**Kick-off: floating light and fountain drone**

We stage evening shows on hotel pools, lakes and harbours, and build our own equipment. Fixed fountains take days to rig. We want floating drones that drive themselves, glow, throw a lit fountain, play music and watch ahead with a camera. We need 50 a year, run in fleets.

**The show**
- The body glows on all sides, with a line of light just above the water.
- The jet rises 2.5 m and opens steplessly to a spray within 5 s.
- It moves in any direction without turning, at 0.5 m/s in still water. A start may heel it by 10° at most.
- If any one drive fails, it still comes home.
- It runs for 1.2 hours at a mean of 190 W, from 14.8 V lithium packs. Our chargers have M12 plugs, and charging must not mean opening it.

**Handling**
- Under 20 kg, for two people.
- It fits a transit case 700 × 700 × 600 mm inside, and stands ashore without a cradle.
- A damaged drive is changed on the quay with hand tools, while the electronics stay shut.
- There is a stop on the unit and one by radio. Nothing that propels it may start ashore.

**Surroundings**
- Fresh, chlorinated and salt water, sun, and air up to 30 °C.
- IP67.

**Money and making**
- Aim for €6,000 a unit, parts and labour.
- Our workshop does light fabrication and small-batch assembly. Tooling for the whole product may cost €25,000, and two fitters build every unit.

Please come back with a layout, the load cases behind it, and an open list of what still needs a tank test.

The designer's answer:

## What the water and the show demand

- **Cruise:** about 0.1 m² lies under water. At a drag coefficient of 1, ½ × 1,000 × 0.1 × 0.5² = 12.5 N.
- **Jet:** I size for 3 m, so that wind and air drag still leave 2.5 m. That takes √(2 × 9.81 × 3) = 7.7 m/s.
- **Energy:** 190 W × 1.2 h = 228 Wh.
- **Heel:** thrust acts low and the mass sits higher, so every start tips the drone. This case shapes the layout.

## Three choices that set the layout

| Choice | Option | Result |
|---|---|---|
| Flotation | 304 mm hull alone | Its waterplane gives 0.07 N m a degree, against about 3 N m of heeling on a start |
| | 600 mm saucer hull | Stiff, but its lid joint is 1.9 m round |
| | **304 mm hull in a 600 mm foam ring** | The ring's waterplane gives 0.95 N m a degree at first; lid joint 0.92 m |
| Drive | Two fixed thrusters | No sideways motion |
| | Three fixed | Pushes enough, but one failure leaves two forces for three motions |
| | **Four fixed, on the diagonals** | Any three still control surge, sway and yaw |
| Hull | Injection moulded | The 261 mm mouth is narrower than the 288 mm room, so a plain core cannot leave; the tool would eat the budget |
| | Printed | No mould, but the whole skin needs sealing |
| | **Rotomoulded** | Cheap mould, no joint in the skin, tight by itself |

## Staying upright: ring, keel and a thrust limit

The stiffness of the ring's waterplane is 9,810 × π/4 × (0.30⁴ − 0.18⁴) = 54 N m/rad. It only works if the ring is wet. Hull, legs and pods displace about 15.5 litres below it, and without ballast the drone weighs about 14 kg, so the ring would ride clear.

A steel keel, 206 mm across, 112 mm inside and 15 mm thick, adds 2.8 kg. Its top is 74 mm above the ground. The ring then lies about 6 mm deep in fresh water, with the light line 14 mm clear.

The thrusters' axes lie 58 mm above the ground, and the centre of mass at an estimated 180 mm. All four at 20 N push ahead with 57 N, or 57 × 0.122 = 7 N m. The estimated righting moment is only 3.7 N m at 10° and 4.3 N m at 20°. The controller therefore ramps the sum up to 25 N at most: 25 × 0.122 = 3.1 N m. Those 25 N are twice the cruise drag. Put on at once they could still swing it past 10°, so the ramp's time has to be worked out.

## Thrusters that come off with their legs

Each propeller needs about 0.2 N m at 3,300 rpm for 20 N. A flooded 300 KV outer-rotor motor gives 0.032 N m an ampere, so it takes 6.3 A of its 8 A. It drives directly, with no reducer and no shaft seal. The 4 mm shaft runs in two acetal sleeves. Thrust on a sleeve's flange is 20 N / 50 mm² = 0.4 MPa.

The hollow leg bolts under the aluminium ring plate, so its load passes through no seal. Thrust at the pad makes 20 × 0.19 = 3.8 N m. Screws 62 mm apart share that at 31 N each. Landing on one pod, 17 × 9.81 = 167 N, is still to be worked out. To change a drive, the crew undoes four M4 screws, holds the leg 60 mm off and unscrews one underwater plug.

With open ducts, nothing would keep a swimmer's fingers from the blades in a hotel pool, and safety ashore would rest on the wet interlock and the stops. A guard of three rings on six spokes therefore closes each duct at both ends. The front one is printed with the leg; the rear one lies under the three screws that hold the thruster. Their gaps are 5.2 mm at most, against about 8 mm for a child's finger, and they lie at least 20 mm from the blades.

## From jet to spray

Six litres a minute through a 4 mm orifice leave at 8 m/s. That is 3.2 m of head, plus 0.25 m of lift. The bought pump should give about 6 m at this flow, which leaves 2.5 m for losses. It lies below the waterline and primes itself.

A sleeve screws the orifice down over a fixed pintle. Its 4.5 mm stroke takes three turns, or 3.6 s at 50 rpm. Two O-rings resist with an estimated 0.08 N m. On its 5 V supply the gearmotor stalls at 0.24 N m, and its 18:36 gears double that. The thread locks itself, so there is no brake.

## Light without cooking the tape

An opal globe, 296 mm across, surrounds a 120 mm aluminium drum wound with 5 m of LED tape. The tape sheds 23 W. Estimated paths of 2 K/W to the wet plate and 1.7 K/W through the globe work in parallel: 23 × 0.92 = 21 K. At 30 °C the drum reaches about 51 °C.

All 440 LEDs at full white would take 15.8 A. I dim them to 8.7 A for one 10 A converter, so white runs at about half brightness.

## Keeping the hull dry

The ring plate is both chassis and seal face. A 3 mm O-ring lies under it and a 3.5 mm one on top, each squeezed by 23%. Polyethylene flanges creep and hold no thread, so tapped aluminium segments back them. Four sockets and one gland pierce the side; an intake and a probe pierce the floor.

## Power, leads and stops

Four 14.8 V, 5 Ah packs hold 296 Wh. The drive rail takes up to 4 × 8 + 2 = 34 A through a 40 A relay. Both stops drop that relay while the logic stays alive. The drive latch can only be set while the water probe is wet. That alone would leave a drone armed when it is lifted out, so the navigation board also drops the relay and clears the latch once the probe falls dry.

Thruster leads run inside the legs with 140 mm of slack. Globe leads and water hose meet the hull in a blind-mate dock, so nothing ties the globe down when it is lifted.

## Materials and processes at 50 a year

| Pieces | Material | Process and what it asks |
|---|---|---|
| Hull, globe | HDPE | Rotomoulded shut, then routed; the hull's flange is faced |
| Legs, thruster frames, duct guards, propellers, collar, bezel, fin | PA12 | Powder printed; the collar's seal land is skimmed |
| Ring plate, deck, hangers, clamps | Aluminium 5052 | Laser-cut; some bent; the ring plate's groove milled |
| Drum | Aluminium 6063 | Sawn tube, welded to base and lid |
| Floats | Closed-cell foam | Routed from board |
| Ring covers | ASA | Vacuum formed, with 3° draft |
| Keel | Steel S235 | Laser-cut, powder-coated |
| Nozzle stem, sleeve, pinion | 316, acetal, brass | Turned; the gears hobbed |
| Fountain cap | Translucent resin | Printed, bore reamed |
| Pump seat, battery pockets | PETG | Filament printed |

Motors, pump, packs, converters, computer, camera, connectors and the hose's blind-mate coupling are bought.

## Building and opening it

Fit out the hull's floor and side, bolt on the ring, then hang the legs. Wire the deck on the bench with its keel, lower it in, and add bridge, dock and packs. Build the globe separately and set it down; eight M4 bolts close the drone. The intake's strainer unscrews by hand from below.

## Check against the brief

| Target | Verdict |
|---|---|
| Glow all round, light line above water | Met by layout; the line is 14 mm clear by estimate |
| Drives itself, music, camera ahead | Fitted; steering and loudness to be tested. The camera looks 17° up; whether its lens takes in the water ahead has to be worked out |
| Jet 2.5 m | To be tested |
| Spray within 5 s | 3.6 s by calculation; to be tested |
| Any direction, 0.5 m/s | 12.5 N needed, 25 N allowed; to be tested |
| Heel 10° | Steady, 3.1 N m against an estimated 3.7 at 10°; on a start it hangs on the ramp's time, still to be worked out and tested |
| Home on three drives | Possible by geometry, 8.8 N from the hardest worked; control to be tested |
| 1.2 h at 190 W | Met with new packs: 296 / 190 = 1.56 h nominal; 1.2 h takes 77% of their charge, so the age at which to change them has to be tested |
| M12 charging, unopened | Met without opening: M12 socket on the collar; the chargers' coding is still to be asked |
| Under 20 kg | About 17 kg wired, over my 15.2 kg nominal figure; to be weighed |
| Case; stands ashore | Met: 600 × 600 × 525 mm in 700 × 700 × 600, pods inside the square; it stands on the pods |
| Drive changed with hull shut | Met: four screws and a plug |
| Stops on the unit and by radio | Provided; to be tested |
| No start ashore | Missed in part: a dry unit cannot be armed, and one lifted out armed loses its drive relay and latch once the probe falls dry, but until then it can still start; how soon a dripping probe reads dry has to be tested; a second wet contact, up at the ring, must join the latch and isn't in the model yet |
| IP67, 30 °C, sun, all waters | To be tested, also the hull's inner heat, chlorine on acetal and sun on the plastics; a zinc anode guards the plate |
| €6,000, €25,000 tooling, two fitters | Not costed; parts, moulds and hours must be priced before release. Rotomoulding, laser-cut plates, printed parts and the plug-in globe serve it |

Still open:
- The hull is one room. Fully flooded, the drone is about 3 kg too heavy and sinks. A leak sensor stops the pump and sends it home. Staying afloat takes over 3 litres more closed-cell foam, which has yet to find a place.
- The lights' effect on the compass has not been worked out, so it is calibrated with them on. Other brightnesses have to be measured, and corrected for.

Thrust stays open too: each guard covers about 23% of the water's way through its duct, and my 20 N a thruster leave that out. The thrust that this costs has to be measured in the tank. The 25 N that the controller allows take 25 / (4 × 0.71) = 8.8 N from each thruster, so there is room for a loss.

For the tank: waterline, righting, heel on a start, speed, steering, three drives, jet, spray, stops, probe, IP67 and thrust.

design.py (build123d, millimetres) builds the pieces and their assembly, and ends with product, the parts list, where each made piece names the folder of its shop programs. Its other words: bodies: what moves as one, the first standing still; joins: how the copies of a body hold; joints: a tree, each at 0 in the pose drawn; stops: copies that meet at the end of a range; couples: gears, screws, belts and cables; cables: drawn only; order: each copy with the way it comes from, and how far; show: about six seconds of the product at work; yearly: how many are made in a year; spec: the ratings, loads, sizes and flows of such a product; drives: what moves each axis. Part 1 of 4:

FILE: design.py
"""A floating light and fountain drone with four ducted thrusters."""

import math
from functools import cache

from build123d import *


CUT = Mode.SUBTRACT
GASKET, GASKET_GAP = 2, 1.6  # greased EPDM sheet of 40 Shore, free and squeezed
FOAM, FOAM_GAP = 3, 2  # closed-cell EPDM foam, free and squeezed
WALL_PLAY = 0.8  # left beside a rotomoulded wall, and between the halves of a clamp on one, for the wall's scatter
SHEET = 2  # aluminium, for hangers and small plates
WASHER_T, WIDE_WASHER_T = {3: 0.5, 4: 0.8, 12: 2.5}, 1
CLEAR = {1.6: 1.8, 2: 2.4, 2.5: 2.9, 3: 3.4, 4: 4.5, 5: 5.5}  # clearance holes
INSERT_L = {2: 4, 2.5: 5, 3: 6}
SUNK_HEAD, SUNK_BY = 2.24, 0.2  # an ISO 10642 head for each mm of thread, and how far it lies under the face
SINK = {d: round(SUNK_HEAD * d + 2 * SUNK_BY, 2) for d in (2, 3)}  # countersinks, across
CLINCH_HOLE, STANDOFF_D = 5.4, 4.2  # for self-clinching M4 nuts, and M2.5 and M3 standoffs

# Float ring; its pieces count their heights from their own undersides
RING_R, RING_BORE_R, RING_Z, RING_H = 300, 180, 246, 38
SKIN = 2
LIGHT_LOW, LIGHT_HIGH, LIGHT_R = 20, 30, 296  # the light line, above the ring's underside
PLATE_T, PLATE_R, PLATE_BORE_R, HUB_BORE_R, PLATE_CHAMFER = 6, 207, 178.5, 129, 0.4
PLATE_Z = RING_Z + SKIN
PLATE_TOP, REBATE_R = PLATE_Z + PLATE_T, PLATE_R + 1
LID_SEAL_R, LID_GROOVE = 146.75, (4.8, 2.7)  # width and depth, for a cord of 3.5
WEBS, WEB_W, WEB_TOP = 8, 26, 268
WEB_BOLT_R, WEB_SEAT, KEY_PIN_R, KEY_PIN_D, KEY_PIN_L, KEY_PIN_ANGLES = 162, 261, 172, 6, 4, (0, 135)
FLOATS, FLOAT_R, FLOAT_BORE_R, FLOAT_GAP, FLOAT_H = 6, 291, 185, 9, RING_H - 2 * SKIN
LEAD_ANGLE, LEAD_RISE_R, LEAD_HOLE, DRAIN_R, DRAIN_D = 75, 194, 8, 280, 6  # where the rim light's lead comes up between two floats, and the ring's drains
ANODE_AT, ANODE_D, ANODE_H, ANODE_HOLE = (0, 195), 20, 8, 22

# Hull; heights from the floor
HULL_R, BOWL_Z, BOWL_H = 152, 128, 112
HULL_WALL, HULL_FLOOR, HULL_CORNER = 8, 23, 9  # the wall, the flat under the bowl and the radius at the flange
HULL_TOP, FACING = PLATE_Z, 1.5  # the flange is moulded so much higher, and faced
FLANGE_UNDER = HULL_TOP + FACING - HULL_WALL
HULL_MOUTH_R, HULL_BOLTS, HULL_BOLT_R, HULL_BOLT_HOLE = 130.5, 16, 136.5, 5.5  # the holes let the polyethylene grow against the plate
HULL_SEAL_R, HULL_GROOVE = 143, (4, 2.3)  # width and depth, for a cord of 3
BAND_Z, BAND_H, BAND_R, BAND_T = 105, 7, 147.5, 2
CLAMP_T = 6

# Legs and pods; x runs out from the hull's axis
LEG_ANGLES, NOSES = (135, 225, 315, 45), (1, 1, -1, -1)  # every nose cone points forward
POD_X, POD_R, POD_END_R, POD_HALF, POD_LIP, DUCT_R = 264, 58, 49, 36, 4, 39
LEG_R, LEG_LEAN, LEG_SHIFT, LEG_WALL = 24, 31, 3, 4
PAD_W, PAD_T, PAD_END = 76, 10, 204  # the leg's pad under the ring plate
PAD_Z, PAD_EDGE_Y = PLATE_Z - PAD_T, PAD_W / 2 - 7
LEG_SCREWS = [(x, side * PAD_EDGE_Y) for x in (165, 196) for side in (-1, 1)]
LEG_PEGS, PEG_D, PEG_L, PEG_HOLE = [(180, side * PAD_EDGE_Y) for side in (-1, 1)], 6, 3, 6.5
GLAND_ANGLES, GLAND_Z = (*LEG_ANGLES, LEAD_ANGLE), 215
GLAND_D, GLAND_THREAD, GLAND_H, GLAND_HOLE, GLAND_POCKET = 10, 20, 21, 10.2, 21  # M10 x 1.5 bulkhead fittings
SOCKET_HEAD, SOCKET_NOSE, SOCKET_END, LEAD_PLUG_END = 7, 12, 17, 28  # a thruster's socket, its M12 x 1 nose and its plug, out from the hull

# Thruster; z runs from the pod's middle to the nose, y is up
CORE_R, CONE_SHOULDER, CONE_TIP, CONE_ARC, STRUT_ANGLES, STRUT_Z = 16, 29, 57, 60, (30, 150, 270), 13
LINER_R, LINER_END, FLANGE_R, FLANGE_Z = 41, 22, 47.5, -31
FRAME_SCREW_R, PROP_SCREW_X, TAIL_R = 44.5, 8, 9
LEAD_WAY, SPLICE_D, SPLICE_END = 5.6, 6, STRUT_Z + 3  # for three cores of 1 mm2
LIP_BACK = 5.3  # a strut with a channel ends so far behind its middle, where its lips are 1.1 thick
HUB_BACK, TUBE_D, TUBE_END, BUSH_D, SHAFT_D, SHAFT_FLAT = 4, 9, -19, 6, 4, 1.6
BELL_D, BELL_END, END_PLAY, SHAFT_L = 28, -24, 0.2, 60
GUARD_T, GUARD_BAR, GUARD_RINGS = 3, 1.6, (19.4, 26.2, 33)  # the duct guards' depth, their bars' width and their rings' radii
SHAFT_COLLAR, NOSE_SCREW_L, PROP_SEAT, FRAME_SEAT = (10, 7), 6, -28.5, -POD_HALF - GUARD_T  # the collar's diameter and length, and screw seats
BLADES, BLADE_PITCH, BLADE_Z = 3, 65, -8
BLADE_ROWS = [(12, 19, 3.6), (21, 26, 3), (30, 26, 2.4), (37, 15, 1.8)]  # radius, chord and thickness

# Globe; heights from its centre
GLOBE_R, GLOBE_Z, GLOBE_WALL, GLOBE_FLAT, GLOBE_NECK = 148, 358, 3, 140, -96
GLOBE_MOUTH_R, GLOBE_SCREWS, GLOBE_SCREW_R, GLOBE_KEEPER_R = 86, 12, 96, 92
PARTING_TILT = -20  # the mould's parting dips so far at the front, under bezel and vent, and crosses no seal
CAMERA_TILT, SLOT_TILT, VENT_TILT = 17, 57, -10  # above the level
CAMERA_HOLE_R, BEZEL_R, BEZEL_TOP, BEZEL_BACK, EYE_R, LENS_D = 41, 53, 150.5, 137, 25, 19
BEZEL_SEAL_R, BEZEL_SCREW_R, BEZEL_SEAT, CAMERA_HOLES, CAMERA_Z, EYE_SEAT, LENS_SEAT = 45, 18.5, 141.5, 34, 126, 145, 148.5
CARRIER_TOP, CARRIER_BACK, CARRIER_PINS = BEZEL_BACK - WALL_PLAY, BEZEL_BACK - 7, [(0, 33), (20, -26)]
MIC_X, VENT_D = -38.4, 4
MIC_D, MIC_L, MIC_SEAT = 3, 1.5, 145.2
SLOT_L, SLOT_W, SLOT_LIP_R = 58, 4.4, GLOBE_R + 0.9
SLOT_LAND, SLOT_SCREW_TILT, MEMBRANE_T, MEMBRANE_R = 5, 10, 0.3, GLOBE_R - GLOBE_WALL - FOAM_GAP
BAFFLE_R, RAIL_GAP, RAIL_L = MEMBRANE_R - MEMBRANE_T, SLOT_W + 2 * SLOT_LAND + 2, 50  # the baffle's face, and its rails beside the gasket
SPEAKER_Z, SPEAKER_EARS, SPEAKER_MOUTH = 131, 17, (18, 36)
FIN_SCREW_TILTS, ANTENNA_TILT = (25, 37), 31  # behind the top
FIN_ROWS = [(98, 30, 112, 13), (140, 48, 104, 9.4), (156, 66, 100, 7.8), (167, 86, 98, 6.6)]  # height, front, back, width

# Collar and light mount; heights from the floor
COLLAR_SEAT = GLOBE_Z + GLOBE_NECK - GASKET_GAP
COLLAR_FLOOR, COLLAR_BORE_R, COLLAR_LAND_R, COLLAR_STOP_R = COLLAR_SEAT - 5, 74, 142.5, 104.5
COLLAR_TURN = 22.5  # it is printed with its webs between the printer's axes
PANEL_R, PANEL_Z, PANEL_T, PANEL_LEAN, PANEL_ANGLES = 141, 277, 5, 30, (78, 90, 102)  # it leans out, so that a plug clears the globe
PANEL_FLAT, BOX_SPANNER_D = 5.4, 21  # the flat on a switch's thread, and the room round its nut
MOUNT_R, MOUNT_WALL, MOUNT_TOP, MOUNT_T, MOUNT_SCREW_R = 60, 2, 418, 3, 79.5
MOUNT_Z = COLLAR_FLOOR - MOUNT_T
BASE_R, BASE_PEG_R, BASE_PEG_D, BASE_PEG_ANGLES = 85, 79, 4, (20, 160)
ARM_W, ARM_ROOT, ARM_NECK, ARM_KNEE, ARM_END, ARM_RISE = 44, (76, 36), 108, 115, 140, 12  # the base's arms; they rise at so many degrees
HEAT_PAD, HEAT_PAD_X, HEAT_PAD_GAP = (10, 36, 2), 135, 1.5  # between an arm's foot and the ring plate, free and squeezed
PANEL_WAY_X, PANEL_WAY_W, PANEL_EYE_Y = -14, 14, 101  # where the panel's leads run in under the collar
SHELF_POST_R, SHELF_POST_L, SHELF_R = 50, 135, MOUNT_R - MOUNT_WALL - 2
SHELF_TOP = MOUNT_TOP - SHELF_POST_L
SHELF_Z = SHELF_TOP - MOUNT_T
TAPE_Z, TAPE_TURNS, TAPE_W, TAPE_HOLE = 283, 13, 10, 9
RECEIVER_Y = 46

# Fountain; heights from the middle of the cap
CAP_Z, CAP_R, CAP_CROWN, CAP_T = 502, 45, 4, 4  # the cap completes the ball
CAP_HOLE_R, CAP_PILOT_R, CAP_SEAL_R, CAP_SCREW_R, CAP_SEAT, CAP_BORE = 22.5, 22, 34, 27, -1, 19
CAP_BACK = -CAP_T - GLOBE_WALL
CAP_BOSS_R, LIGHT_RING_R, CAP_POCKET_R, SPREADER_R, SPREADER_FLAT, SPOKE_W, BRACKET_TOP = 13, 16.5, 19.5, 44, 41, 8, CAP_BACK - SHEET
SLEEVE_D, SLEEVE_TOP, SLEEVE_END, ORIFICE, STROKE = CAP_BORE - 0.2, -3, -50, 4, 4.5
MODULE, WHEEL_TEETH, PINION_TEETH, WHEEL_TOP, WHEEL_W, BACKLASH = 1, 36, 18, -16, 5, 0.1
MOTOR_X, MOTOR_Z, MOTOR_HOLES, MOTOR_POST_Y = MODULE * (WHEEL_TEETH + PINION_TEETH) / 2, -35, 9, 15
PINION_END, PINION_SCREW_Z, PINION_BORE_END, JOURNAL_D, JOURNAL_END = -31, -28.3, -23, 5, BRACKET_TOP - 0.5
MAGNET_R, MAGNET, MAGNET_HOLE, HOME_SHORT, HOME_SWITCH_Z = 13.5, (3, 2), 2.9, 45, -28  # home lies so many degrees short of the lower stop
STEM_NUT_Z, STEM_SEAT, SLEEVE_SEAL_Z, STEM_SEAL_Z, STEM_PORT_Z = -61.5, -65.5, -7.5, -24, -18.5

# Water line, laid along the right rear diagonal
PIPE_ANGLE, PUMP_X, RISER_X, PROBE_AT, LEAK_AT = 45, 33, 42, (8, 38), (24, 32)
HOSE_D, HOSE_BORE, HOSE_BEND, BARB_D, BARB_L, WATER_BORE = 14, 10, 30, 11.2, 22, 6.5  # barbs for 10 mm hose
PLUG_D, PLUG_GROOVE, SHOULDER_T = 12, 9.45, 4
COUPLING_EARS, COUPLING_H, COUPLING_NECK, COUPLING_THREAD, DOCK_PLAY = 13, 22, 8, 14, 1.5  # the insert has M14 x 1; plug and insert stop so far short of their seats
FITTING_THREAD, FITTING_PITCH = 14, 1.5  # M14 x 1.5
G_HALF, G_HALF_PITCH, INTAKE_NOSE_D, INTAKE_SEAL_Z = 20.96, 1.814, 18, 25  # G1/2 to ISO 228
STRAINER_THREAD, STRAINER_PITCH = 42, 1.5  # M42 x 1.5
PUMP_Z, PUMP_AXIS, PUMP_EARS, PUMP_EAR_X, PUMP_EAR_Z = 42, 21, 28, 53, 4  # from the mouth of its inlet; x runs along the rotor
VOLUTE_X, OUTLET_X, OUTLET_ROOT, PUMP_END = 18, 27, 24, 70
INTAKE_Z, INTAKE_FLANGE_T, STRAINER_D, STRAINER_H, SEAT_T = HULL_FLOOR - GASKET_GAP, 8, 52, 14, 3
STEM_PORT_D, INTAKE_HOLE, PROBE_HOLE = 3.5, 21.5, 12.5
INTAKE_NECK_D, INTAKE_NECK_TOP, INTAKE_FLATS = 27, 7.5, 22  # the neck's flats hold the intake in the hull while the strainer is turned

# Equipment deck (on a diagonal or at a pack, x runs outward and y across)
DECK_R, DECK_Z, DECK_T = 128, 174, 4
DECK_TOP = DECK_Z + DECK_T
STAY_X, STAY_W, STAY_FOOT_X, STAY_TAB_X = 125, 28, 108, 140  # the deck hangers' outer face, width and two ends
STAY_FOOT_SCREWS, STAY_TAB_SCREWS = [(113.5, -9), (113.5, 9)], [(135, -8), (135, 8)]
KEEL_R, KEEL_WELL_R, KEEL_T, KEEL_POST_L, KEEL_POST_AT = 103, 56, 15, 100, (82, -42)
KEEL_TOP = DECK_Z - KEEL_POST_L
PACK_ANGLES, PACK_X, PACK, PACK_Z = (0, 90, 180, 270), 82, (44, 34, 140), 84
POCKET, POCKET_RELIEF, POCKET_WALL, POCKET_FLANGE_T = (47, 37), (38, 40), 2, 3  # between the corner lands, and where a pack swells
POCKET_OUTSIDE = (POCKET[0] + 2 * POCKET_WALL, POCKET_RELIEF[1] + 2 * POCKET_WALL)
STRAP_W, STRAP_T, STRAP_SCREW_X = 16, 1.2, 29.5
POCKET_SCREWS, STRAP_SCREWS = [(-STRAP_SCREW_X, side * 15) for side in (-1, 1)], [(side * STRAP_SCREW_X, 0) for side in (-1, 1)]
XT60, XT60_AT, MR30, MR30_AT = (8, 16), (33, 25), (5, 12), (32, -24)  # a pack's plug on one side of its pocket, a thruster's on the other
SOCKET_WINDOWS = (7.5, 14), (5.5, 10)  # in the deck under those two sockets, for their leads
BOARD_ANGLES, POWER_ANGLE, HAND_HOLE_ANGLE = (135, 45), 315, 225
PORT_AT, PORT_D = (101, 41), 18
HANGER_AT, HANGER_W, HANGER_FOOT, HANGER_DROP = (88, -14), 36, 18, 84
HANGER_SCREWS, CONVERTER_SCREWS = [(-10, -12), (10, -12)], [(-10, -20), (10, -74)]
ESC_AT = (84, 27)
BOARD_X, BOARD, BOARD_HOLES, BOARD_T, STANDOFF_L = 88, (56, 60), (48, 52), 1.6, 10
BOARD_Z = DECK_Z + STANDOFF_L
POWER_X, POWER_BOARD, POWER_CORNER, POWER_HOLES = 90, (60, 82), 11, [(25, -36.5), (25, 36.5), (-14, 36.5), (-25, -24)]
COMPUTER_Y, COMPUTER_Z, COMPUTER_HOLES, COMPUTER_SCREWS = -14, 140, (49, 58), [(-18, 10), (18, 10)]  # Raspberry Pi hole pattern
POST_GRID, POST_H, IMU_EARS = (80, 26), 35, 25.5
BRIDGE_Z = DECK_TOP + POST_H
BRIDGE_TOP = BRIDGE_Z + DECK_T
# The dock, where the globe's leads and water line join the hull's as the globe is set down
DOCK_GRID, DOCK_POST_H, DOCK_Y, DOCK_EARS = (62, 26), 30, -30, 31
DOCK_Z = BRIDGE_TOP + DOCK_POST_H
DOCK_TOP = DOCK_Z + DECK_T
DOCK_NOSE, DOCK_TAIL, DOCK_TAIL_L, DOCK_SHROUD, DOCK_DEPTH = (48, 12), (50, 13), 9, 23, 16
DOCK_PINS = {"stop": (-22, 3), "camera": (-18, -1), "receiver": (-12, 3), "nozzle light": (-6, 3), "speaker": (0, -1), "motor": (5, 3), "charge": (7, -3.5),
             "globe": (12, 2.5), "antenna": (18, 0), "switch": (22, -3)}
# The sockets on the three boards
NAV_PORTS = {"supply": (-13, -24), "link": (-1, -25), "imu": (11, -25), "receiver": (-12, 25), "probe": (1, 25), "stop": (12, 25),
             "relay": (-23, -9), "leak": (-23, 15), "esc 1": (23, 13), "esc 2": (23, 4.5), "esc 3": (23, -4), "esc 4": (23, -12.5)}
SHOW_PORTS = {"supply": (23, 0), "globe": (9, 23), "rim": (9, -23), "nozzle light": (-11, 25), "pump": (-11, -25),
              "motor": (-23, 9), "link": (-23, -9)}
FUSE_ROWS = {name: 8 * (3.5 - k) for k, name in enumerate(("pump", "esc 4", "esc 1", "esc 3", "esc 2", "lights", "logic", "charge"))}
POWER_PORTS = {"pack 1": (-4, -10), "pack 2": (-13.5, -10), "pack 3": (-13.5, -27), "pack 4": (-4, -27), "relay": (-2, 37), "switch": (10, 37), "enable": (-25, -10),
               **{name: (24.5, y) for name, y in FUSE_ROWS.items()}}
POWER_WINDOWS = [((-8.75, -18.5), (21, 35)), ((24.5, 0), (13, 49))]  # in the deck, for the sockets under the board


def polar(r, angle):
    return r * math.cos(math.radians(angle)), r * math.sin(math.radians(angle))


def round_about(r, count, start=0):
    return [polar(r, start + 360 * k / count) for k in range(count)]


def corners(w, h):
    return [(i * w / 2, j * h / 2) for j in (-1, 1) for i in (-1, 1)]


def on_globe(r, radius=GLOBE_R):
    """How far along a radius the globe's face lies, r off that radius."""
    return math.sqrt(radius**2 - r**2)


def profile(*points):
    """A half section in XZ through (r, z) points; a third number rounds that corner."""
    with BuildSketch(Plane.XZ) as section:
        Polygon(*[p[:2] for p in points], align=None)
        for r, z, *radius in points:
            if radius:
                fillet(section.vertices().sort_by_distance((r, z, 0))[0], radius[0])
    return section.sketch


def rod(d, z0, z1, mode=Mode.ADD):
    with Locations((0, 0, (z0 + z1) / 2)):
        Cylinder(d / 2, abs(z1 - z0), mode=mode)


def hole(d, z0, z1):
    rod(d, z0, z1, CUT)


def block(w, h, z0, z1, mode=Mode.ADD):
    with Locations((0, 0, (z0 + z1) / 2)):
        Box(w, h, abs(z1 - z0), mode=mode)


def insert_hole(d, z, way=-1):
    """The seat of a heat-set insert whose mouth lies at z."""
    hole(d + 1, z, z + way * (INSERT_L[d] + 1.5))


def countersink(d, z, depth):
    """The hole for an ISO 10642 screw that goes down from the face at z."""
    top, low = SINK[d] / 2, CLEAR[d] / 2
    with BuildPart() as cutter:
        revolve(profile((0, z), (top, z), (low, z - top + low), (low, z - depth), (0, z - depth)), Axis.Z)
    add(cutter.part, mode=CUT)


def face_groove(r, size, z):
    """An O-ring's groove of that width and depth, in the face at z."""
    inner, outer = r - size[0] / 2, r + size[0] / 2
    revolve(profile((inner, z - size[1]), (outer, z - size[1]), (outer, z), (inner, z)), Axis.Z, mode=CUT)


def flats(across, z0, z1):
    """Two flats that face along y."""
    with Locations((0, -across), (0, across)):
        block(2 * across, across, z0, z1, CUT)


def keys(across, z0, z1):
    """Two ribs that keep such flats from turning."""
    with Locations((0, -across / 2 - 2.3), (0, across / 2 + 2.3)):
        block(14, 4, z0, z1)


def groove(r, z, width):
    """The points of an O-ring groove in a rising outline: (outer, root) radii about z."""
    return [(r[0], z - width / 2), (r[1], z - width / 2), (r[1], z + width / 2), (r[0], z + width / 2)]


def barb(root, way):
    """The outline of a three-tooth hose barb, from its root at z = root out to its tip."""
    low, high = HOSE_BORE / 2, BARB_D / 2
    teeth = [(r, s + 5.5 * k) for k in range(3) for r, s in ((low, 5), (high, 6.5))]
    return [(r, root + way * s) for r, s in [(low, 0), *teeth, (low - 0.4, BARB_L)]]


def gear_outline(teeth):
    """Involute teeth of 20 degrees, one of them on +x."""
    pitch = MODULE * teeth / 2
    base, root, tip = pitch * math.cos(math.radians(20)), pitch - 1.25 * MODULE, pitch + MODULE
    involute = lambda r: math.tan(a := math.acos(min(base / r, 1))) - a
    half = lambda r: math.degrees((math.pi * MODULE / 2 - BACKLASH) / (2 * pitch) + involute(pitch) - involute(r))
    flank, step = (max(base, root), pitch, tip), 360 / teeth
    with BuildSketch() as outline:
        with BuildLine():
            for a in (step * k for k in range(teeth)):
                for side in (-1, 1):
                    ThreePointArc(*[polar(r, a + side * half(r)) for r in flank])
                    if root < base:
                        Line(polar(root, a + side * half(base)), polar(base, a + side * half(base)))
                Line(polar(tip, a - half(tip)), polar(tip, a + half(tip)))
                Line(polar(root, a + half(root)), polar(root, a + step - half(root)))
        make_face()
    return outline.sketch


def clamp_quadrant(inner, outer, screws, keepers, gap):
    """A quarter of a tapped ring that backs a polyethylene flange. Two countersunk screws keep it there."""
    with BuildPart() as part:
        with BuildSketch() as outline:
            Circle(outer)
            Circle(inner, mode=CUT)
            with Locations(Rot(0, 0, gap)):
                Polygon((0, 0), (2 * outer, 0), polar(2 * outer, 90 - 2 * gap), align=None, mode=Mode.INTERSECT)
            fillet(outline.vertices(), 2)
            for holes, d in ((screws, 4), (keepers, 3)):
                with Locations(holes[: len(holes) // 4]):
                    Circle(d / 2, mode=CUT)
        extrude(amount=CLAMP_T)
    return part.part


def ring_gasket(inner, outer, holes=()):
    with BuildPart() as part:
        rod(2 * outer, 0, GASKET)
        hole(2 * inner, 0, GASKET)
        for place in holes:
            with Locations(place):
                hole(CLEAR[4], 0, GASKET)
    return part.part


HULL_BOLT_HOLES = round_about(HULL_BOLT_R, HULL_BOLTS, 180 / HULL_BOLTS)
GLOBE_SCREW_HOLES = round_about(GLOBE_SCREW_R, GLOBE_SCREWS, 180 / GLOBE_SCREWS)
HULL_KEEPER_HOLES = round_about(HULL_BOLT_R, 8, 22.5)
GLOBE_KEEPER_HOLES = [polar(GLOBE_KEEPER_R, 90 * k + a) for k in range(4) for a in (30, 60)]
CAP_SCREW_HOLES, CAP_KEEPER_HOLES = round_about(CAP_SCREW_R, 4, 45), round_about(CAP_SCREW_R, 2, 90)
SHELF_POSTS, LID_TAPS = round_about(SHELF_POST_R, 4), round_about(SHELF_POST_R, 4, -PIPE_ANGLE)
GAP_ANGLES = [LEAD_ANGLE + 360 * k / FLOATS for k in range(FLOATS)]
LEAD_RISE = polar(LEAD_RISE_R, LEAD_ANGLE)
OUTWARD, INWARD, ACROSS, FLIP = Rot(0, 90, 0), Rot(0, -90, 0), Rot(90, 0, 0), Rot(180, 0, 0)  # z along x, -x, -y and -z
PIPE_LINE = Rot(0, 0, PIPE_ANGLE)
RISER_AT = polar(RISER_X, PIPE_ANGLE)
PANEL = Pos(PANEL_R, 0, PANEL_Z) * Rot(0, PANEL_LEAN, 0)


def tilted(angle):
    """z along the globe's radius that points forward, so far above the level."""
    return Rot(90 - angle, 0, 0)


def diagonal(angle, x, y, z=0):
    return Rot(0, 0, angle) * Pos(x, y, z)


def turned(points, angles):
    """Those points about each of these directions."""
    return [tuple(diagonal(a, x, y).position)[:2] for a in angles for x, y in points]


# ---------------------------------------------------------------- hull


def hull_form(wall=0):
    """The rotomoulded body; with a wall, the room inside it."""
    r, h, floor, top = HULL_R - wall, BOWL_H - wall, HULL_FLOOR + wall, HULL_TOP + FACING - wall
    with BuildPart() as part:
        with BuildSketch(Plane.XZ) as section:
            with BuildLine():
                Polyline((r, BOWL_Z), (r, top), (0, top), (0, BOWL_Z - h))
                EllipticalCenterArc((0, BOWL_Z), r, h, start_angle=270, arc_size=90)
            make_face()
            fillet(section.vertices().sort_by_distance((r, top, 0))[0], HULL_CORNER - wall)
            Rectangle(r, floor, align=Align.MIN, mode=CUT)
        revolve(axis=Axis.Z)
    return part.part


def intake_window():
    """The hole in the hull's floor, with two flats for the intake's neck."""
    with BuildSketch() as window:
        Circle(INTAKE_NECK_D / 2 + 0.5)
        Rectangle(2 * INTAKE_NECK_D, INTAKE_FLATS + 0.5, mode=Mode.INTERSECT)
        fillet(window.vertices(), 3.5)
    return PIPE_LINE * Pos(PUMP_X, 0) * window.sketch


def make_hull():
    # The legs are bolted on, since the mould could not release them
    with BuildPart() as part:
        add(hull_form())
        add(hull_form(HULL_WALL), mode=CUT)
        revolve(profile((BAND_R, BAND_Z), (HULL_R, BAND_Z), (HULL_R, BAND_Z + BAND_H), (BAND_R, BAND_Z + BAND_H)), Axis.Z, mode=CUT)
        hole(2 * HULL_R + 2, HULL_TOP, HULL_TOP + FACING)
        hole(2 * HULL_MOUTH_R, FLANGE_UNDER, HULL_TOP)
        face_groove(HULL_SEAL_R, HULL_GROOVE, HULL_TOP)
        with Locations(HULL_BOLT_HOLES):
            hole(HULL_BOLT_HOLE, FLANGE_UNDER, HULL_TOP)
        with Locations(HULL_KEEPER_HOLES):
            countersink(3, HULL_TOP, HULL_WALL)
        with Locations([Rot(0, 0, a) * Pos(HULL_R, 0, GLAND_Z) * OUTWARD for a in GLAND_ANGLES]):
            hole(GLAND_HOLE, -12, 1)
        extrude(Pos(0, 0, HULL_FLOOR) * intake_window(), 10, dir=(0, 0, 1), mode=CUT)
        with Locations(PIPE_LINE * Pos(*PROBE_AT)):
            hole(PROBE_HOLE, HULL_FLOOR, HULL_FLOOR + 10)
    return part.part


def make_hull_band():
    with BuildPart() as part:
        rod(2 * (BAND_R + BAND_T), 0, BAND_H)
        hole(2 * BAND_R, 0, BAND_H)
    return part.part


def make_hull_clamp():
    return clamp_quadrant(HULL_MOUTH_R + 0.5, HULL_R - HULL_WALL - 2, HULL_BOLT_HOLES, HULL_KEEPER_HOLES, 5)


# ---------------------------------------------------------------- legs


def pod_plane(nose):
    """The thruster's axes in a leg: z to the nose, y up."""
    return Plane((POD_X, 0, POD_R), x_dir=(-nose, 0, 0), z_dir=(0, nose, 0))


LEG_PLANE = Plane((POD_X + LEG_SHIFT, 0, POD_R), x_dir=(0, 1, 0), z_dir=(-math.sin(math.radians(LEG_LEAN)), 0, math.cos(math.radians(LEG_LEAN))))


def leg_skin():
    """Pod, leg and foot as one blended solid. The foot is a fairing, and stands clear of the hull."""
    foot_r = HULL_R + WALL_PLAY + 1.5
    with BuildPart() as part:
        with BuildSketch(Plane.XY.offset(POD_R)) as barrel:
            with BuildLine():
                Polyline((POD_X + POD_END_R, -POD_HALF), (POD_X, -POD_HALF), (POD_X, POD_HALF), (POD_X + POD_END_R, POD_HALF))
                ThreePointArc((POD_X + POD_END_R, POD_HALF), (POD_X + POD_R, 0), (POD_X + POD_END_R, -POD_HALF))
            make_face()
            fillet(barrel.vertices().sort_by_distance((POD_X + POD_END_R, POD_HALF, 0))[0], POD_LIP)
        revolve(axis=Axis((POD_X, 0, POD_R), (0, 1, 0)))
        with BuildSketch(LEG_PLANE.offset(POD_END_R - 10)):
            with Locations(Rot(0, 0, 90)):
                Circle(LEG_R)
        extrude(amount=250)
        fillet(part.edges().filter_by(GeomType.BSPLINE), 10)
        with Locations(Rot(0, 0, 180)):
            rod(2 * foot_r, BOWL_Z, 340)
        fillet(part.edges().filter_by(GeomType.BSPLINE).filter_by_position(Axis.Z, 160, 340), 4)
        block(800, 400, PAD_Z + 1, 400, CUT)
        with BuildSketch(Plane.YZ.offset(foot_r + 1)):
            Rectangle(400, 4 * PLATE_Z)
            with Locations((0, PAD_Z + 3)):
                Ellipse(32, 61, mode=CUT)
        extrude(amount=-foot_r, mode=CUT)
        split(bisect_by=Plane.YZ.offset(HULL_R / 2))
        with BuildSketch(Plane.XY.offset(PAD_Z)):
            with Locations((PAD_END - 40, 0)):
                RectangleRounded(80, PAD_W, 7)
        extrude(amount=PAD_T)
        with Locations(Rot(0, 0, 180)):
            hole(2 * (HULL_R + WALL_PLAY), 0, 340)
    return part.part


@cache
def make_left_leg():
    """A hollow, free-flooding leg with its pod. Its pad is pegged and bolted under the ring plate, so that no load passes through a seal."""
    # The blend into the hull ends in a thin foot with a seam
    pod = pod_plane(1).location
    with BuildPart() as hollow:
        with BuildSketch(LEG_PLANE.offset(30)):
            with Locations(Rot(0, 0, 90)):
                Circle(LEG_R - LEG_WALL)
        extrude(amount=200)
        with Locations((HULL_R + WALL_PLAY + LEG_WALL, 0, 0)):
            Box(200, 100, PAD_Z, align=(Align.MIN, Align.CENTER, Align.MIN), mode=Mode.INTERSECT)
    with BuildPart() as duct:
        seat = LINER_R + 0.35
        revolve(profile((0, POD_HALF), (DUCT_R + 1, POD_HALF), (DUCT_R, POD_HALF - 1), (DUCT_R, LINER_END + 0.2), (seat, LINER_END + 0.2), (seat, 18), (52, 18),
                        (54, 6), (54, -6), (52, -18), (seat, -20), (seat, FLANGE_Z + 0.5), (seat + 0.5, FLANGE_Z), (FLANGE_R + 0.35, FLANGE_Z),
                        (FLANGE_R + 0.35, -POD_HALF), (0, -POD_HALF)), Axis.Z)
        with PolarLocations(LINER_R + 1, 3, STRUT_ANGLES[0]):
            block(10, 8, FLANGE_Z, 0)  # ways for the lead and for water
        with PolarLocations(FRAME_SCREW_R, 3, 90):
            rod(3.5, FLANGE_Z, FLANGE_Z + INSERT_L[2.5] + 1.5)
    with BuildPart() as part:
        add(leg_skin())
        add(hollow.part, mode=CUT)
        add(pod * duct.part, mode=CUT)
        add(pod * Pos(0, 0, POD_HALF - 2 - GUARD_T) * guard_grille())  # the front guard; the nose cone passes through its middle
        with BuildSketch(Plane.YZ.offset(HULL_R - 2)):
            with Locations((0, (GLAND_Z - GLAND_POCKET / 2 + PAD_Z - 1) / 2)):
                SlotOverall(PAD_Z - 1 - GLAND_Z + GLAND_POCKET / 2, GLAND_POCKET, rotation=90)  # for the lead's plug, and for the air to leave
        extrude(amount=18, mode=CUT)
        with Locations(LEG_SCREWS):
            hole(CLEAR[4], PAD_Z, PLATE_Z)
        with Locations((WEB_BOLT_R, 0)):
            hole(10, PLATE_Z - 4, PLATE_Z)  # for the clinch nut
        with Locations(LEG_PEGS):
            rod(PEG_D, PLATE_Z, PLATE_Z + PEG_L)
        chamfer(part.edges().group_by(Axis.Z)[-1], 0.7)
    return part.part


def make_right_leg():
    with BuildPart() as part:
        add(make_left_leg())
        mirror(about=Plane.XZ, mode=Mode.REPLACE)
    return part.part


# ---------------------------------------------------------------- thrusters


def cone_section(base, way):
    """Half the section of a pointed cone on the centre body."""
    with BuildSketch(Plane.XZ) as section:
        with BuildLine():
            Polyline((0.6, way * CONE_TIP), (0, way * CONE_TIP), (0, base), (CORE_R, base), (CORE_R, way * CONE_SHOULDER))
            RadiusArc((CORE_R, way * CONE_SHOULDER), (0.6, way * CONE_TIP), -way * CONE_ARC)
        make_face()
    return section.sketch


def make_thruster_frame():
    """Duct liner, three struts, hub and bearing tube. Both upper struts have a channel for the lead, so that it fits left and right legs.

    The channel is open to the back: the three cores go in with the stator, are potted with it, and then get their moulded plug."""
    with BuildPart() as part:
        rod(2 * CORE_R, HUB_BACK, LINER_END)
        for angle in STRUT_ANGLES:
            with BuildSketch(Plane((0, 0, STRUT_Z), x_dir=(0, 0, 1), z_dir=(*polar(1, angle), 0)).offset(CORE_R - 2)):
                Ellipse(8, 4)
                if angle in STRUT_ANGLES[:2]:
                    split(bisect_by=Plane.YZ.offset(-LIP_BACK))
            extrude(amount=DUCT_R - CORE_R + 3)
        revolve(profile((DUCT_R + 1, -POD_HALF), (FLANGE_R, -POD_HALF), (FLANGE_R, FLANGE_Z), (LINER_R, FLANGE_Z), (LINER_R, LINER_END - 0.7),
                        (LINER_R - 0.7, LINER_END), (DUCT_R, LINER_END), (DUCT_R, 1 - POD_HALF)), Axis.Z)
        revolve(profile((0, TUBE_END), (TUBE_D / 2 - 0.4, TUBE_END), (TUBE_D / 2, TUBE_END + 0.4), (TUBE_D / 2, 0), (5.5, 0), (5.5, HUB_BACK), (0, HUB_BACK)), Axis.Z)
        hole(BUSH_D, TUBE_END, LINER_END)
        for angle in STRUT_ANGLES[:2]:
            with Locations(Rot(0, 0, angle) * Pos(TAIL_R, 0, 0)):
                hole(SPLICE_D + 0.4, HUB_BACK, SPLICE_END + 0.5)
                with Locations(Pos(0, 0, STRUT_Z) * OUTWARD):
                    hole(LEAD_WAY, 0, LINER_R)
                with Locations(((DUCT_R - 1 - TAIL_R) / 2, 0)):
                    block(DUCT_R - 1 - TAIL_R, 3.8, HUB_BACK, STRUT_Z, CUT)
        with PolarLocations(FRAME_SCREW_R, 3, 90):
            hole(CLEAR[2.5], -POD_HALF, FLANGE_Z)
        with Locations(polar(FLANGE_R, STRUT_ANGLES[2])):
            hole(8, -POD_HALF, FLANGE_Z)  # floods and drains the pod
    return part.part


def guard_grille():
    """Three rings on six spokes, with gaps of 5.2 that keep fingers out. The spokes' ends run into the wall round the duct."""
    inner, outer = GUARD_RINGS[0], DUCT_R + 2
    with BuildPart() as part:
        with PolarLocations((inner + outer) / 2, 6, STRUT_ANGLES[0]):
            block(outer - inner, GUARD_BAR, 0, GUARD_T)
        for r in GUARD_RINGS:
            add(tube(2 * r + GUARD_BAR, 2 * r - GUARD_BAR, GUARD_T))
    return part.part


def make_duct_guard():
    """Closes the duct behind the propeller. The frame's screws hold it."""
    with BuildPart() as part:
        add(guard_grille())
        add(tube(2 * FLANGE_R, 2 * DUCT_R, GUARD_T))
        with PolarLocations(FRAME_SCREW_R, 3, 90):
            hole(CLEAR[2.5], 0, GUARD_T)
        with Locations(polar(FLANGE_R, STRUT_ANGLES[2])):
            hole(8, 0, GUARD_T)  # leaves the pod's drain open
    return part.part


BUSH_OUTLINE = [(SHAFT_D / 2 + 0.05, 1), (4.5, 1), (4.5, 0), (BUSH_D / 2 + 0.04, 0), (BUSH_D / 2 + 0.04, -6.6), (BUSH_D / 2 - 0.2, -7), (SHAFT_D / 2 + 0.05, -7)]
NOSE_FACE, NOSE_BORE_END = LINER_END + 1 + END_PLAY, BELL_END + SHAFT_L + 2
NOSE_SCREW_Z = NOSE_FACE + SHAFT_COLLAR[1] / 2


def make_sleeve_bearing():
    """Knurled outside. The motor's shaft is bought, so the play is in the bore, which closes by 0.04 as it is pressed in."""
    with BuildPart() as part:
        revolve(profile(*BUSH_OUTLINE), Axis.Z)
    return part.part


def make_right_hand_propeller():
    """Three blades on a hub that slips over the magnet bell and ends in the tail cone."""
    with BuildPart() as blade:
        for r, chord, thickness in BLADE_ROWS:
            with BuildSketch(Plane.YZ.offset(r)):
                with Locations((0, BLADE_Z)):
                    SlotOverall(chord, thickness, rotation=math.degrees(math.atan(BLADE_PITCH / (2 * math.pi * r))))
        loft()
    with BuildPart() as part:
        revolve(cone_section(HUB_BACK - 1, -1), Axis.Z)
        with PolarLocations(0, BLADES, 60):
            add(blade.part)
        bore = BELL_D / 2 + 0.15
        revolve(profile((0, HUB_BACK - 1), (bore + 0.5, HUB_BACK - 1), (bore, HUB_BACK - 1.5), (bore, BELL_END), (3.5, BELL_END), (3.5, -40), (0, -44)), Axis.Z, mode=CUT)
        with Locations((-PROP_SCREW_X, 0), (PROP_SCREW_X, 0)):
            hole(CLEAR[2.5], PROP_SEAT, BELL_END)
            hole(5, -CONE_TIP, PROP_SEAT)
    return part.part


def make_left_hand_propeller():
    with BuildPart() as part:
        add(make_right_hand_propeller())
        mirror(about=Plane.XZ, mode=Mode.REPLACE)
    return part.part


def make_nose_cone():
    """A nylon fairing over the shaft collar. The set screw goes in from below."""
    with BuildPart() as part:
        revolve(cone_section(NOSE_FACE, 1), Axis.Z)
        hole(SHAFT_D + 0.5, NOSE_FACE, NOSE_BORE_END)
        hole(SHAFT_COLLAR[0] + 0.2, NOSE_FACE, NOSE_FACE + SHAFT_COLLAR[1])
        with Locations(Pos(0, 0, NOSE_SCREW_Z) * ACROSS):
            hole(CLEAR[3], 0, CORE_R)
    return part.part


def make_shaft_collar():
    with BuildPart() as part:
        add(tube(SHAFT_COLLAR[0], SHAFT_D + 0.04, SHAFT_COLLAR[1]))
        with Locations(Pos(0, 0, SHAFT_COLLAR[1] / 2) * ACROSS):
            hole(3, 0, SHAFT_COLLAR[0])
    return part.part


def make_thruster_stator():
    """Nine coated teeth with their coils. The potted splice keys it to the hub."""
    with BuildPart() as part:
        rod(22, -16, 0)
        with PolarLocations(9.5, 9, STRUT_ANGLES[0] + 20):
            block(4, 1.4, -16, 0, CUT)
        with PolarLocations(8.4, 9, STRUT_ANGLES[0]):
            block(3.8, 4.2, -18, 2)
        with Locations(polar(TAIL_R, STRUT_ANGLES[0])):
            rod(SPLICE_D, 2, SPLICE_END)
        hole(TUBE_D + 0.05, -18, 2)
    return part.part


def make_thruster_rotor():
    """The steel bell with twelve magnets and its shaft."""
    floor = TUBE_END - 1 - END_PLAY
    with BuildPart() as part:
        revolve(profile((0, BELL_END), (BELL_D / 2 - 0.5, BELL_END), (BELL_D / 2, BELL_END + 0.5), (BELL_D / 2, 1), (13, 1), (13, floor), (0, floor)), Axis.Z)
        rod(SHAFT_D, floor, BELL_END + SHAFT_L)
        with Locations((0, -SHAFT_FLAT - 1)):
            block(SHAFT_D, 2, NOSE_SCREW_Z - 2, NOSE_SCREW_Z + 2, CUT)
        with PolarLocations(12.25, 12):
            block(1.9, 4.6, -16, 0)
        with Locations((-PROP_SCREW_X, 0), (PROP_SCREW_X, 0)):
            hole(2.5, BELL_END, floor)
    return part.part


# ---------------------------------------------------------------- float ring


PLATE_LEG_TAPS, PLATE_PEG_HOLES = turned(LEG_SCREWS, LEG_ANGLES), turned(LEG_PEGS, LEG_ANGLES)
PLATE_STAY_TAPS = turned(STAY_TAB_SCREWS, PACK_ANGLES)


def plate_windows():
    """The gaps between the ring plate's spokes."""
    with BuildSketch() as windows:
        Circle(PLATE_BORE_R)
        Circle(HULL_R, mode=CUT)
        for width, start in ((WEB_W, 0), (PAD_W, 45)):
            with PolarLocations(WEB_BOLT_R, 4, start):
                Rectangle(60, width, mode=CUT)
        fillet(windows.vertices(), 8)
    return windows.sketch


def ring_plate_blank(edge_break=0):
    """The chassis: a hub on the hull, a rim for the floats, and eight spokes, of which the wide ones carry the legs."""
    with BuildPart() as part:
        with BuildSketch():
            Circle(PLATE_R)
            Circle(HUB_BORE_R, mode=CUT)
            add(plate_windows(), mode=CUT)
        extrude(amount=PLATE_T)
        if edge_break:
            chamfer(part.edges().filter_by(Plane.XY), edge_break)
        for places, d in ((HULL_BOLT_HOLES, CLEAR[4]), ([polar(KEY_PIN_R, a) for a in KEY_PIN_ANGLES], KEY_PIN_D + 1), (round_about(WEB_BOLT_R, WEBS), CLINCH_HOLE),
                          (PLATE_PEG_HOLES, PEG_HOLE), ([LEAD_RISE], LEAD_HOLE), (PLATE_LEG_TAPS + [ANODE_AT], 4), (PLATE_STAY_TAPS, 3)):
            with Locations(places):
                hole(d, 0, PLATE_T)
    return part.part


def make_ring_plate():
    """The lid's O-ring lies in its top, where it stays when the globe is lifted. Windows, bore and rim are chamfered on both faces, for the hands that carry it."""
    with BuildPart() as part:
        add(ring_plate_blank(PLATE_CHAMFER))
        face_groove(LID_SEAL_R, LID_GROOVE, PLATE_T)
    return part.part


def float_outline():
    half, reach = 180 / FLOATS, 2 * FLOAT_R
    with BuildSketch() as outline:
        Circle(FLOAT_R)
        Circle(FLOAT_BORE_R, mode=CUT)
        with Locations((FLOAT_GAP / 2 / math.sin(math.radians(half)), 0)):
            Polygon((0, 0), polar(reach, -half), polar(reach, half), align=None, mode=Mode.INTERSECT)
        fillet(outline.vertices(), 3)
    return outline.sketch


def make_float_segment():
    """A sixth of the ring's core, in rigid closed-cell foam, with a rebate for the plate's rim."""
    with BuildPart() as part:
        extrude(float_outline(), FLOAT_H, dir=(0, 0, 1))
        hole(2 * REBATE_R, 0, PLATE_T)
    return part.part


FORM_SLOPE = math.tan(math.radians(3))  # draft of the formed covers
SKIRT_FOOT = SKIN + PLATE_T + 0.5  # a bead of sealant closes the gap to the plate


def top_cover_face(wall, inner_z, outer_z):
    """The top cover's outline, that far under its face, from the inner skirt's edge to the outer one's."""
    top = RING_H - wall
    inner = lambda z: RING_BORE_R + wall - FORM_SLOPE * (LIGHT_HIGH - z)
    outer = lambda z: RING_R - wall + FORM_SLOPE * (LIGHT_HIGH - z)
    return [(inner(inner_z), inner_z), (inner(top), top, 4.5 - wall), (outer(top), top, 4.5 - wall), (outer(outer_z), outer_z)]


def bottom_cover_face(wall, inner_r, rim_z):
    outer = lambda z: RING_R - wall - FORM_SLOPE * (LIGHT_HIGH - z)
    return [(inner_r, wall), (outer(wall), wall, 7 - wall), (outer(rim_z), rim_z)]


def make_ring_top():
    with BuildPart() as part:
        revolve(profile(*top_cover_face(0, SKIRT_FOOT, LIGHT_HIGH), *top_cover_face(SKIN, SKIRT_FOOT, LIGHT_HIGH)[::-1]), Axis.Z)
    return part.part


DRAIN_HOLES, PAD_NOTCH = [polar(DRAIN_R, a) for a in GAP_ANGLES], (PAD_END + 1, PAD_W + 2)  # a notch's end and width


def make_ring_bottom():
    """Hooks under the plate's rim. It is notched for the legs, and drains the ring under each gap between the floats."""
    with BuildPart() as part:
        revolve(profile(*bottom_cover_face(0, RING_BORE_R, LIGHT_LOW), *bottom_cover_face(SKIN, RING_BORE_R, LIGHT_LOW)[::-1]), Axis.Z)
        with BuildSketch():
            with PolarLocations(PAD_NOTCH[0] - 30, 4, 45):
                RectangleRounded(60, PAD_NOTCH[1], 7)
        extrude(amount=SKIN, mode=CUT)
        with Locations(DRAIN_HOLES + [LEAD_RISE]):
            hole(DRAIN_D, 0, SKIN)
        with Locations(ANODE_AT):
            hole(ANODE_HOLE, 0, SKIN)
    return part.part


RIM_SOCKET_AT = Rot(0, 0, LEAD_ANGLE) * Pos(FLOAT_R - 8, 0, (LIGHT_LOW + LIGHT_HIGH) / 2) * INWARD

def make_rim_light():
    """120 LEDs in an opal sleeve, stuck round the floats. It peels off and unplugs through the gap between the covers."""
    low, high = LIGHT_LOW + 0.25, LIGHT_HIGH - 0.25
    with BuildPart() as part:
        revolve(profile((FLOAT_R, low), (LIGHT_R, low, 1), (LIGHT_R, high, 1), (FLOAT_R, high)), Axis.Z)
        with Locations(RIM_SOCKET_AT):
            rod(8, -9, 0)
            rod(5.04, 0, 6)
    return part.part


def make_rim_socket():
    """Fills the gap between two floats, behind the tape."""
    with BuildPart() as part:
        block(10, FLOAT_GAP, 0, 20)
        hole(5, 0, 7)
    return part.part


# ---------------------------------------------------------------- collar and globe


def make_collar():
    """The globe's seat and the hull's lid, with eight webs out to the ring and a switch panel at the back."""
    on_panel = lambda out, up: tuple((PANEL * Pos(out, 0, up)).position)[::2]
    stop = COLLAR_SEAT + GASKET_GAP  # the globe lands here when its gasket is squeezed
    with BuildPart() as part:
        with BuildSketch(Plane.XY.offset(PLATE_TOP)) as plan:
            Circle(HULL_R)
            with PolarLocations(WEB_BOLT_R, WEBS, -COLLAR_TURN):
                Rectangle(60, WEB_W)
            fillet([v for v in plan.vertices() if abs(Vector(v.X, v.Y).length - HULL_R) < 0.1], 8)
            Circle(PLATE_BORE_R - 0.8, mode=Mode.INTERSECT)
        extrude(amount=WEB_TOP - PLATE_TOP)
        with BuildSketch(Plane.XZ):
            with BuildLine():
                Polyline((126.5, 277), (0, 277), (0, WEB_TOP), (142, WEB_TOP))
                RadiusArc((142, WEB_TOP), (126.5, 277), 18)
            make_face()
        revolve(axis=Axis.Z)
        panel = Rot(0, 0, 72 - COLLAR_TURN)
        revolve(panel * profile((120, WEB_TOP), (HULL_R - 0.5, WEB_TOP), (*on_panel(12, -0.3), 2), on_panel(-16, -0.3)), Axis.Z, 36)
        revolve(profile((0, COLLAR_SEAT), (COLLAR_STOP_R, COLLAR_SEAT), (COLLAR_STOP_R, stop), (113.5, stop), (132, 286), (0, 286)), Axis.Z, mode=CUT)
        revolve(profile((0, PLATE_TOP), (COLLAR_LAND_R, PLATE_TOP), (COLLAR_LAND_R, WEB_TOP - 3.5), (121, WEB_TOP - 3.5), (114, COLLAR_FLOOR), (0, COLLAR_FLOOR)), Axis.Z, mode=CUT)
        with PolarLocations(MOUNT_SCREW_R, 4, -COLLAR_TURN):
            rod(9, COLLAR_SEAT, COLLAR_SEAT + 5)
            insert_hole(3, COLLAR_FLOOR, 1)
        hole(2 * COLLAR_BORE_R, PLATE_TOP, WEB_TOP)
        with PolarLocations(GLOBE_SCREW_R, GLOBE_SCREWS, 180 / GLOBE_SCREWS - COLLAR_TURN):
            hole(CLEAR[4], COLLAR_FLOOR, COLLAR_SEAT)
        with PolarLocations(WEB_BOLT_R, WEBS, -COLLAR_TURN):
            hole(CLEAR[4] + 1, PLATE_TOP, WEB_TOP)
            hole(10, WEB_SEAT, WEB_TOP)
        with Locations([polar(KEY_PIN_R, a - COLLAR_TURN) for a in KEY_PIN_ANGLES]):
            rod(KEY_PIN_D, PLATE_TOP - KEY_PIN_L, PLATE_TOP)  # pins that clock the collar
        chamfer(part.edges().group_by(Axis.Z)[0], 1)
        with Locations([Pos(*polar(BASE_PEG_R, a - COLLAR_TURN), COLLAR_FLOOR) * FLIP for a in BASE_PEG_ANGLES]):
            add(peg(BASE_PEG_D, MOUNT_T))  # they locate the light mount's base
        with Locations(diagonal(-COLLAR_TURN, PANEL_WAY_X, PANEL_EYE_Y)):
            block(PANEL_WAY_W + 4, 4, COLLAR_FLOOR - 5, COLLAR_FLOOR)  # an eye for the panel's leads
            block(PANEL_WAY_W, 4, COLLAR_FLOOR - 3.5, COLLAR_FLOOR, CUT)
        with Locations([Rot(0, 0, a - COLLAR_TURN) * PANEL for a in PANEL_ANGLES]):
            rod(16.5, -1, 0)
            hole(BOX_SPANNER_D, -PANEL_T - 22, -PANEL_T)
            add(panel_barrel(PANEL_T, 0.2), mode=CUT)
    return part.part


def peg(d, length):
    with BuildPart() as part:
        rod(d, 0, length)
        chamfer(part.edges().sort_by(Axis.Z)[-1], 0.7)
    return part.part


def panel_barrel(length, more=0):
    """The M12 barrel of a switch or socket under z = 0, with the flat that keeps it from turning."""
    with BuildPart() as part:
        rod(12 + 2 * more, -length, 0)
        with Locations((PANEL_FLAT + more + 1, 0)):
            block(2, 12, -length, 0, CUT)
    return part.part


def globe_form(wall=0):
    """The rotomoulded ball with its two flats; with a wall, the room inside it."""
    r, top, neck = GLOBE_R - wall, GLOBE_FLAT - wall, GLOBE_NECK + wall
    with BuildPart() as part:
        with BuildSketch(Plane.XZ) as section:
            with BuildLine():
                Polyline((on_globe(top, r), top), (0, top), (0, neck), (on_globe(neck, r), neck))
                ThreePointArc((on_globe(neck, r), neck), (r, 0), (on_globe(top, r), top))
            make_face()
            fillet(section.vertices().group_by(Axis.X)[-1] + section.vertices().group_by(Axis.X)[-2], 9 - wall)
        revolve(axis=Axis.Z)
    return part.part


def make_globe():
    with BuildPart() as part:
        add(globe_form())
        add(globe_form(GLOBE_WALL), mode=CUT)
        hole(2 * CAP_HOLE_R, GLOBE_FLAT - 5, GLOBE_FLAT)
        hole(2 * GLOBE_MOUTH_R, GLOBE_NECK, GLOBE_NECK + 5)
        with Locations(GLOBE_SCREW_HOLES):
            hole(CLEAR[4], GLOBE_NECK, GLOBE_NECK + 5)
        with Locations([Pos(x, y, GLOBE_NECK) * FLIP for x, y in GLOBE_KEEPER_HOLES] + [Pos(x, y, GLOBE_FLAT) for x, y in CAP_KEEPER_HOLES]):
            countersink(3, 0, 5)
        with Locations(CAP_SCREW_HOLES):
            hole(CLEAR[3], GLOBE_FLAT - 5, GLOBE_FLAT)
        with Locations(tilted(CAMERA_TILT)):
            hole(2 * CAMERA_HOLE_R, 130, GLOBE_R + 1)
        with Locations(tilted(VENT_TILT)):
            hole(VENT_D, 140, GLOBE_R + 1)
        with Locations([tilted(90 + a) for a in (*FIN_SCREW_TILTS, ANTENNA_TILT)]):
            hole(CLEAR[3], 140, GLOBE_R + 1)
        with BuildSketch(Plane(tilted(SLOT_TILT)).offset(135)):
            SlotOverall(SLOT_L, SLOT_W, rotation=90)
        extrude(amount=15, mode=CUT)
    return part.part


def make_globe_clamp():
    return clamp_quadrant(GLOBE_MOUTH_R + 1, 105, GLOBE_SCREW_HOLES, GLOBE_KEEPER_HOLES, 7)


def make_globe_gasket():
    return ring_gasket(GLOBE_SCREW_R - 5.5, COLLAR_STOP_R - 1.5, GLOBE_SCREW_HOLES)


def ball_cap(radius):
    """The part of a ball about the globe's centre that lies round the z axis."""
    with BuildPart() as part:
        with BuildSketch(Plane.XZ):
            with BuildLine():
                Polyline(polar(radius, 30), (0, 0), (0, radius))
                ThreePointArc((0, radius), polar(radius, 60), polar(radius, 30))
            make_face()
        revolve(axis=Axis.Z)
    return part.part


def make_bezel():
    """Its screws go in from outside, and the lens surround covers and seals them."""
    spigot, seal = CAMERA_HOLE_R - 0.3, on_globe(BEZEL_SEAL_R)
    with BuildPart() as part:
        with BuildSketch(Plane.XZ) as section:
            with BuildLine():
                Polyline((EYE_R + 0.2, BEZEL_TOP), (EYE_R + 0.2, EYE_SEAT), (12, EYE_SEAT), (12, BEZEL_BACK), (spigot - 0.6, BEZEL_BACK),
                         (spigot, BEZEL_BACK + 0.6), (spigot, on_globe(spigot)))
                RadiusArc((spigot, on_globe(spigot)), (BEZEL_R, on_globe(BEZEL_R)), GLOBE_R)
                Line((BEZEL_R, on_globe(BEZEL_R)), (BEZEL_R, 140))
                ThreePointArc((BEZEL_R, 140), (BEZEL_SEAL_R, 144.2), (EYE_R + 0.2, BEZEL_TOP))
            make_face()
            fillet(section.vertices().sort_by_distance((BEZEL_R, 140, 0))[0], 1)
            with Locations((BEZEL_SEAL_R, seal)):
                Rectangle(2.7, 3.1, rotation=-math.degrees(math.asin(BEZEL_SEAL_R / GLOBE_R)), mode=CUT)
        revolve(axis=Axis.Z)
        with PolarLocations(BEZEL_SCREW_R, 4):
            hole(CLEAR[3], BEZEL_BACK, BEZEL_SEAT)
            hole(6.2, BEZEL_SEAT, EYE_SEAT)
        with Locations(CARRIER_PINS):
            hole(4.5, BEZEL_BACK, BEZEL_BACK + 5)
        with Locations((MIC_X, 0)):
            hole(2.2, BEZEL_BACK, BEZEL_TOP)
            hole(MIC_D + 0.3, BEZEL_BACK, MIC_SEAT)
    return part.part


EYE_OUTLINE = [(7.5, EYE_SEAT), (EYE_R - 0.4, EYE_SEAT), (EYE_R, EYE_SEAT + 0.4), (EYE_R, BEZEL_TOP), (EYE_R - 0.6, BEZEL_TOP + 0.6),
               (LENS_D / 2 + 0.05, BEZEL_TOP + 0.6), (LENS_D / 2 + 0.05, LENS_SEAT), (7.5, LENS_SEAT)]
LENS_RING_OUTLINE = [(8.5, 0), (LENS_D / 2 - 0.2, 0), (LENS_D / 2, 0.2), (LENS_D / 2, 3), (LENS_D / 2 - 0.4, 3.4), (8.5, 3.4)]


def make_lens_surround():
    with BuildPart() as part:
        revolve(profile(*EYE_OUTLINE), Axis.Z)
    return part.part


def make_lens_ring():
    with BuildPart() as part:
        revolve(profile(*LENS_RING_OUTLINE), Axis.Z)
    return part.part


def make_camera_carrier():
    """Clamps the globe's wall against the bezel, and carries the camera board."""
    with BuildPart() as part:
        revolve(profile((12, CARRIER_BACK), (49, CARRIER_BACK), (49, 142), (CAMERA_HOLE_R + 1, 142), (CAMERA_HOLE_R + 1, CARRIER_TOP), (12, CARRIER_TOP)), Axis.Z)
        add(ball_cap(GLOBE_R - GLOBE_WALL), mode=Mode.INTERSECT)
        with GridLocations(CAMERA_HOLES, CAMERA_HOLES, 2, 2):
            rod(5.5, CAMERA_Z, CARRIER_BACK)
            hole(1.75, CAMERA_Z, CAMERA_Z + 8)
        with PolarLocations(BEZEL_SCREW_R, 4):
            hole(4, CARRIER_BACK, CARRIER_TOP)
        with Locations(CARRIER_PINS):
            rod(4, CARRIER_TOP, BEZEL_BACK + 3.5)
        chamfer([e for e in part.edges().filter_by(GeomType.CIRCLE) if e.radius < 3 and e.center().Z > BEZEL_BACK], 0.7)
        with Locations((MIC_X, 0)):
            hole(5, CARRIER_BACK, CARRIER_TOP)
    return part.part


SLOT_SCREW_AXES = [Rot(side * SLOT_SCREW_TILT, 0, 0) for side in (-1, 1)]


def slot_shell(more, inner, outer):
    """The slot's outline, grown by so much, between two radii of the globe."""
    with BuildPart() as part:
        with BuildSketch(Plane.XY.offset(SPEAKER_Z)):
            SlotOverall(SLOT_L + 2 * more, SLOT_W + 2 * more, rotation=90)
        extrude(amount=20)
        add(ball_cap(outer), mode=Mode.INTERSECT)
        add(ball_cap(inner), mode=CUT)
    return part.part


def make_sound_slot():
    """The dark slot above the camera: a lipped grille. Two black screws, flush in its ends, draw the baffle up to the wall; the grille ends short of it on any wall."""
    with BuildPart() as part:
        add(slot_shell(1, GLOBE_R, SLOT_LIP_R))
        add(slot_shell(-0.15, GLOBE_R - GLOBE_WALL, GLOBE_R + 0.4))
        with BuildSketch(Plane.XY.offset(SPEAKER_Z)):
            SlotOverall(SPEAKER_MOUTH[1] + 6, 2.1, rotation=90)
        extrude(amount=20, mode=CUT)
        with Locations(SLOT_SCREW_AXES):
            countersink(2, SLOT_LIP_R, 8)
    return part.part


def make_sound_membrane():
    """Stuck on the baffle, which backs it against the water, and clamped all round by the gasket."""
    with BuildPart() as part:
        add(slot_shell(SLOT_LAND, BAFFLE_R, MEMBRANE_R))
        with Locations(SLOT_SCREW_AXES):
            hole(CLEAR[2], BAFFLE_R - 1, GLOBE_R)
    return part.part


SLOT_GASKET_R = MEMBRANE_R - (FOAM - FOAM_GAP) / 2
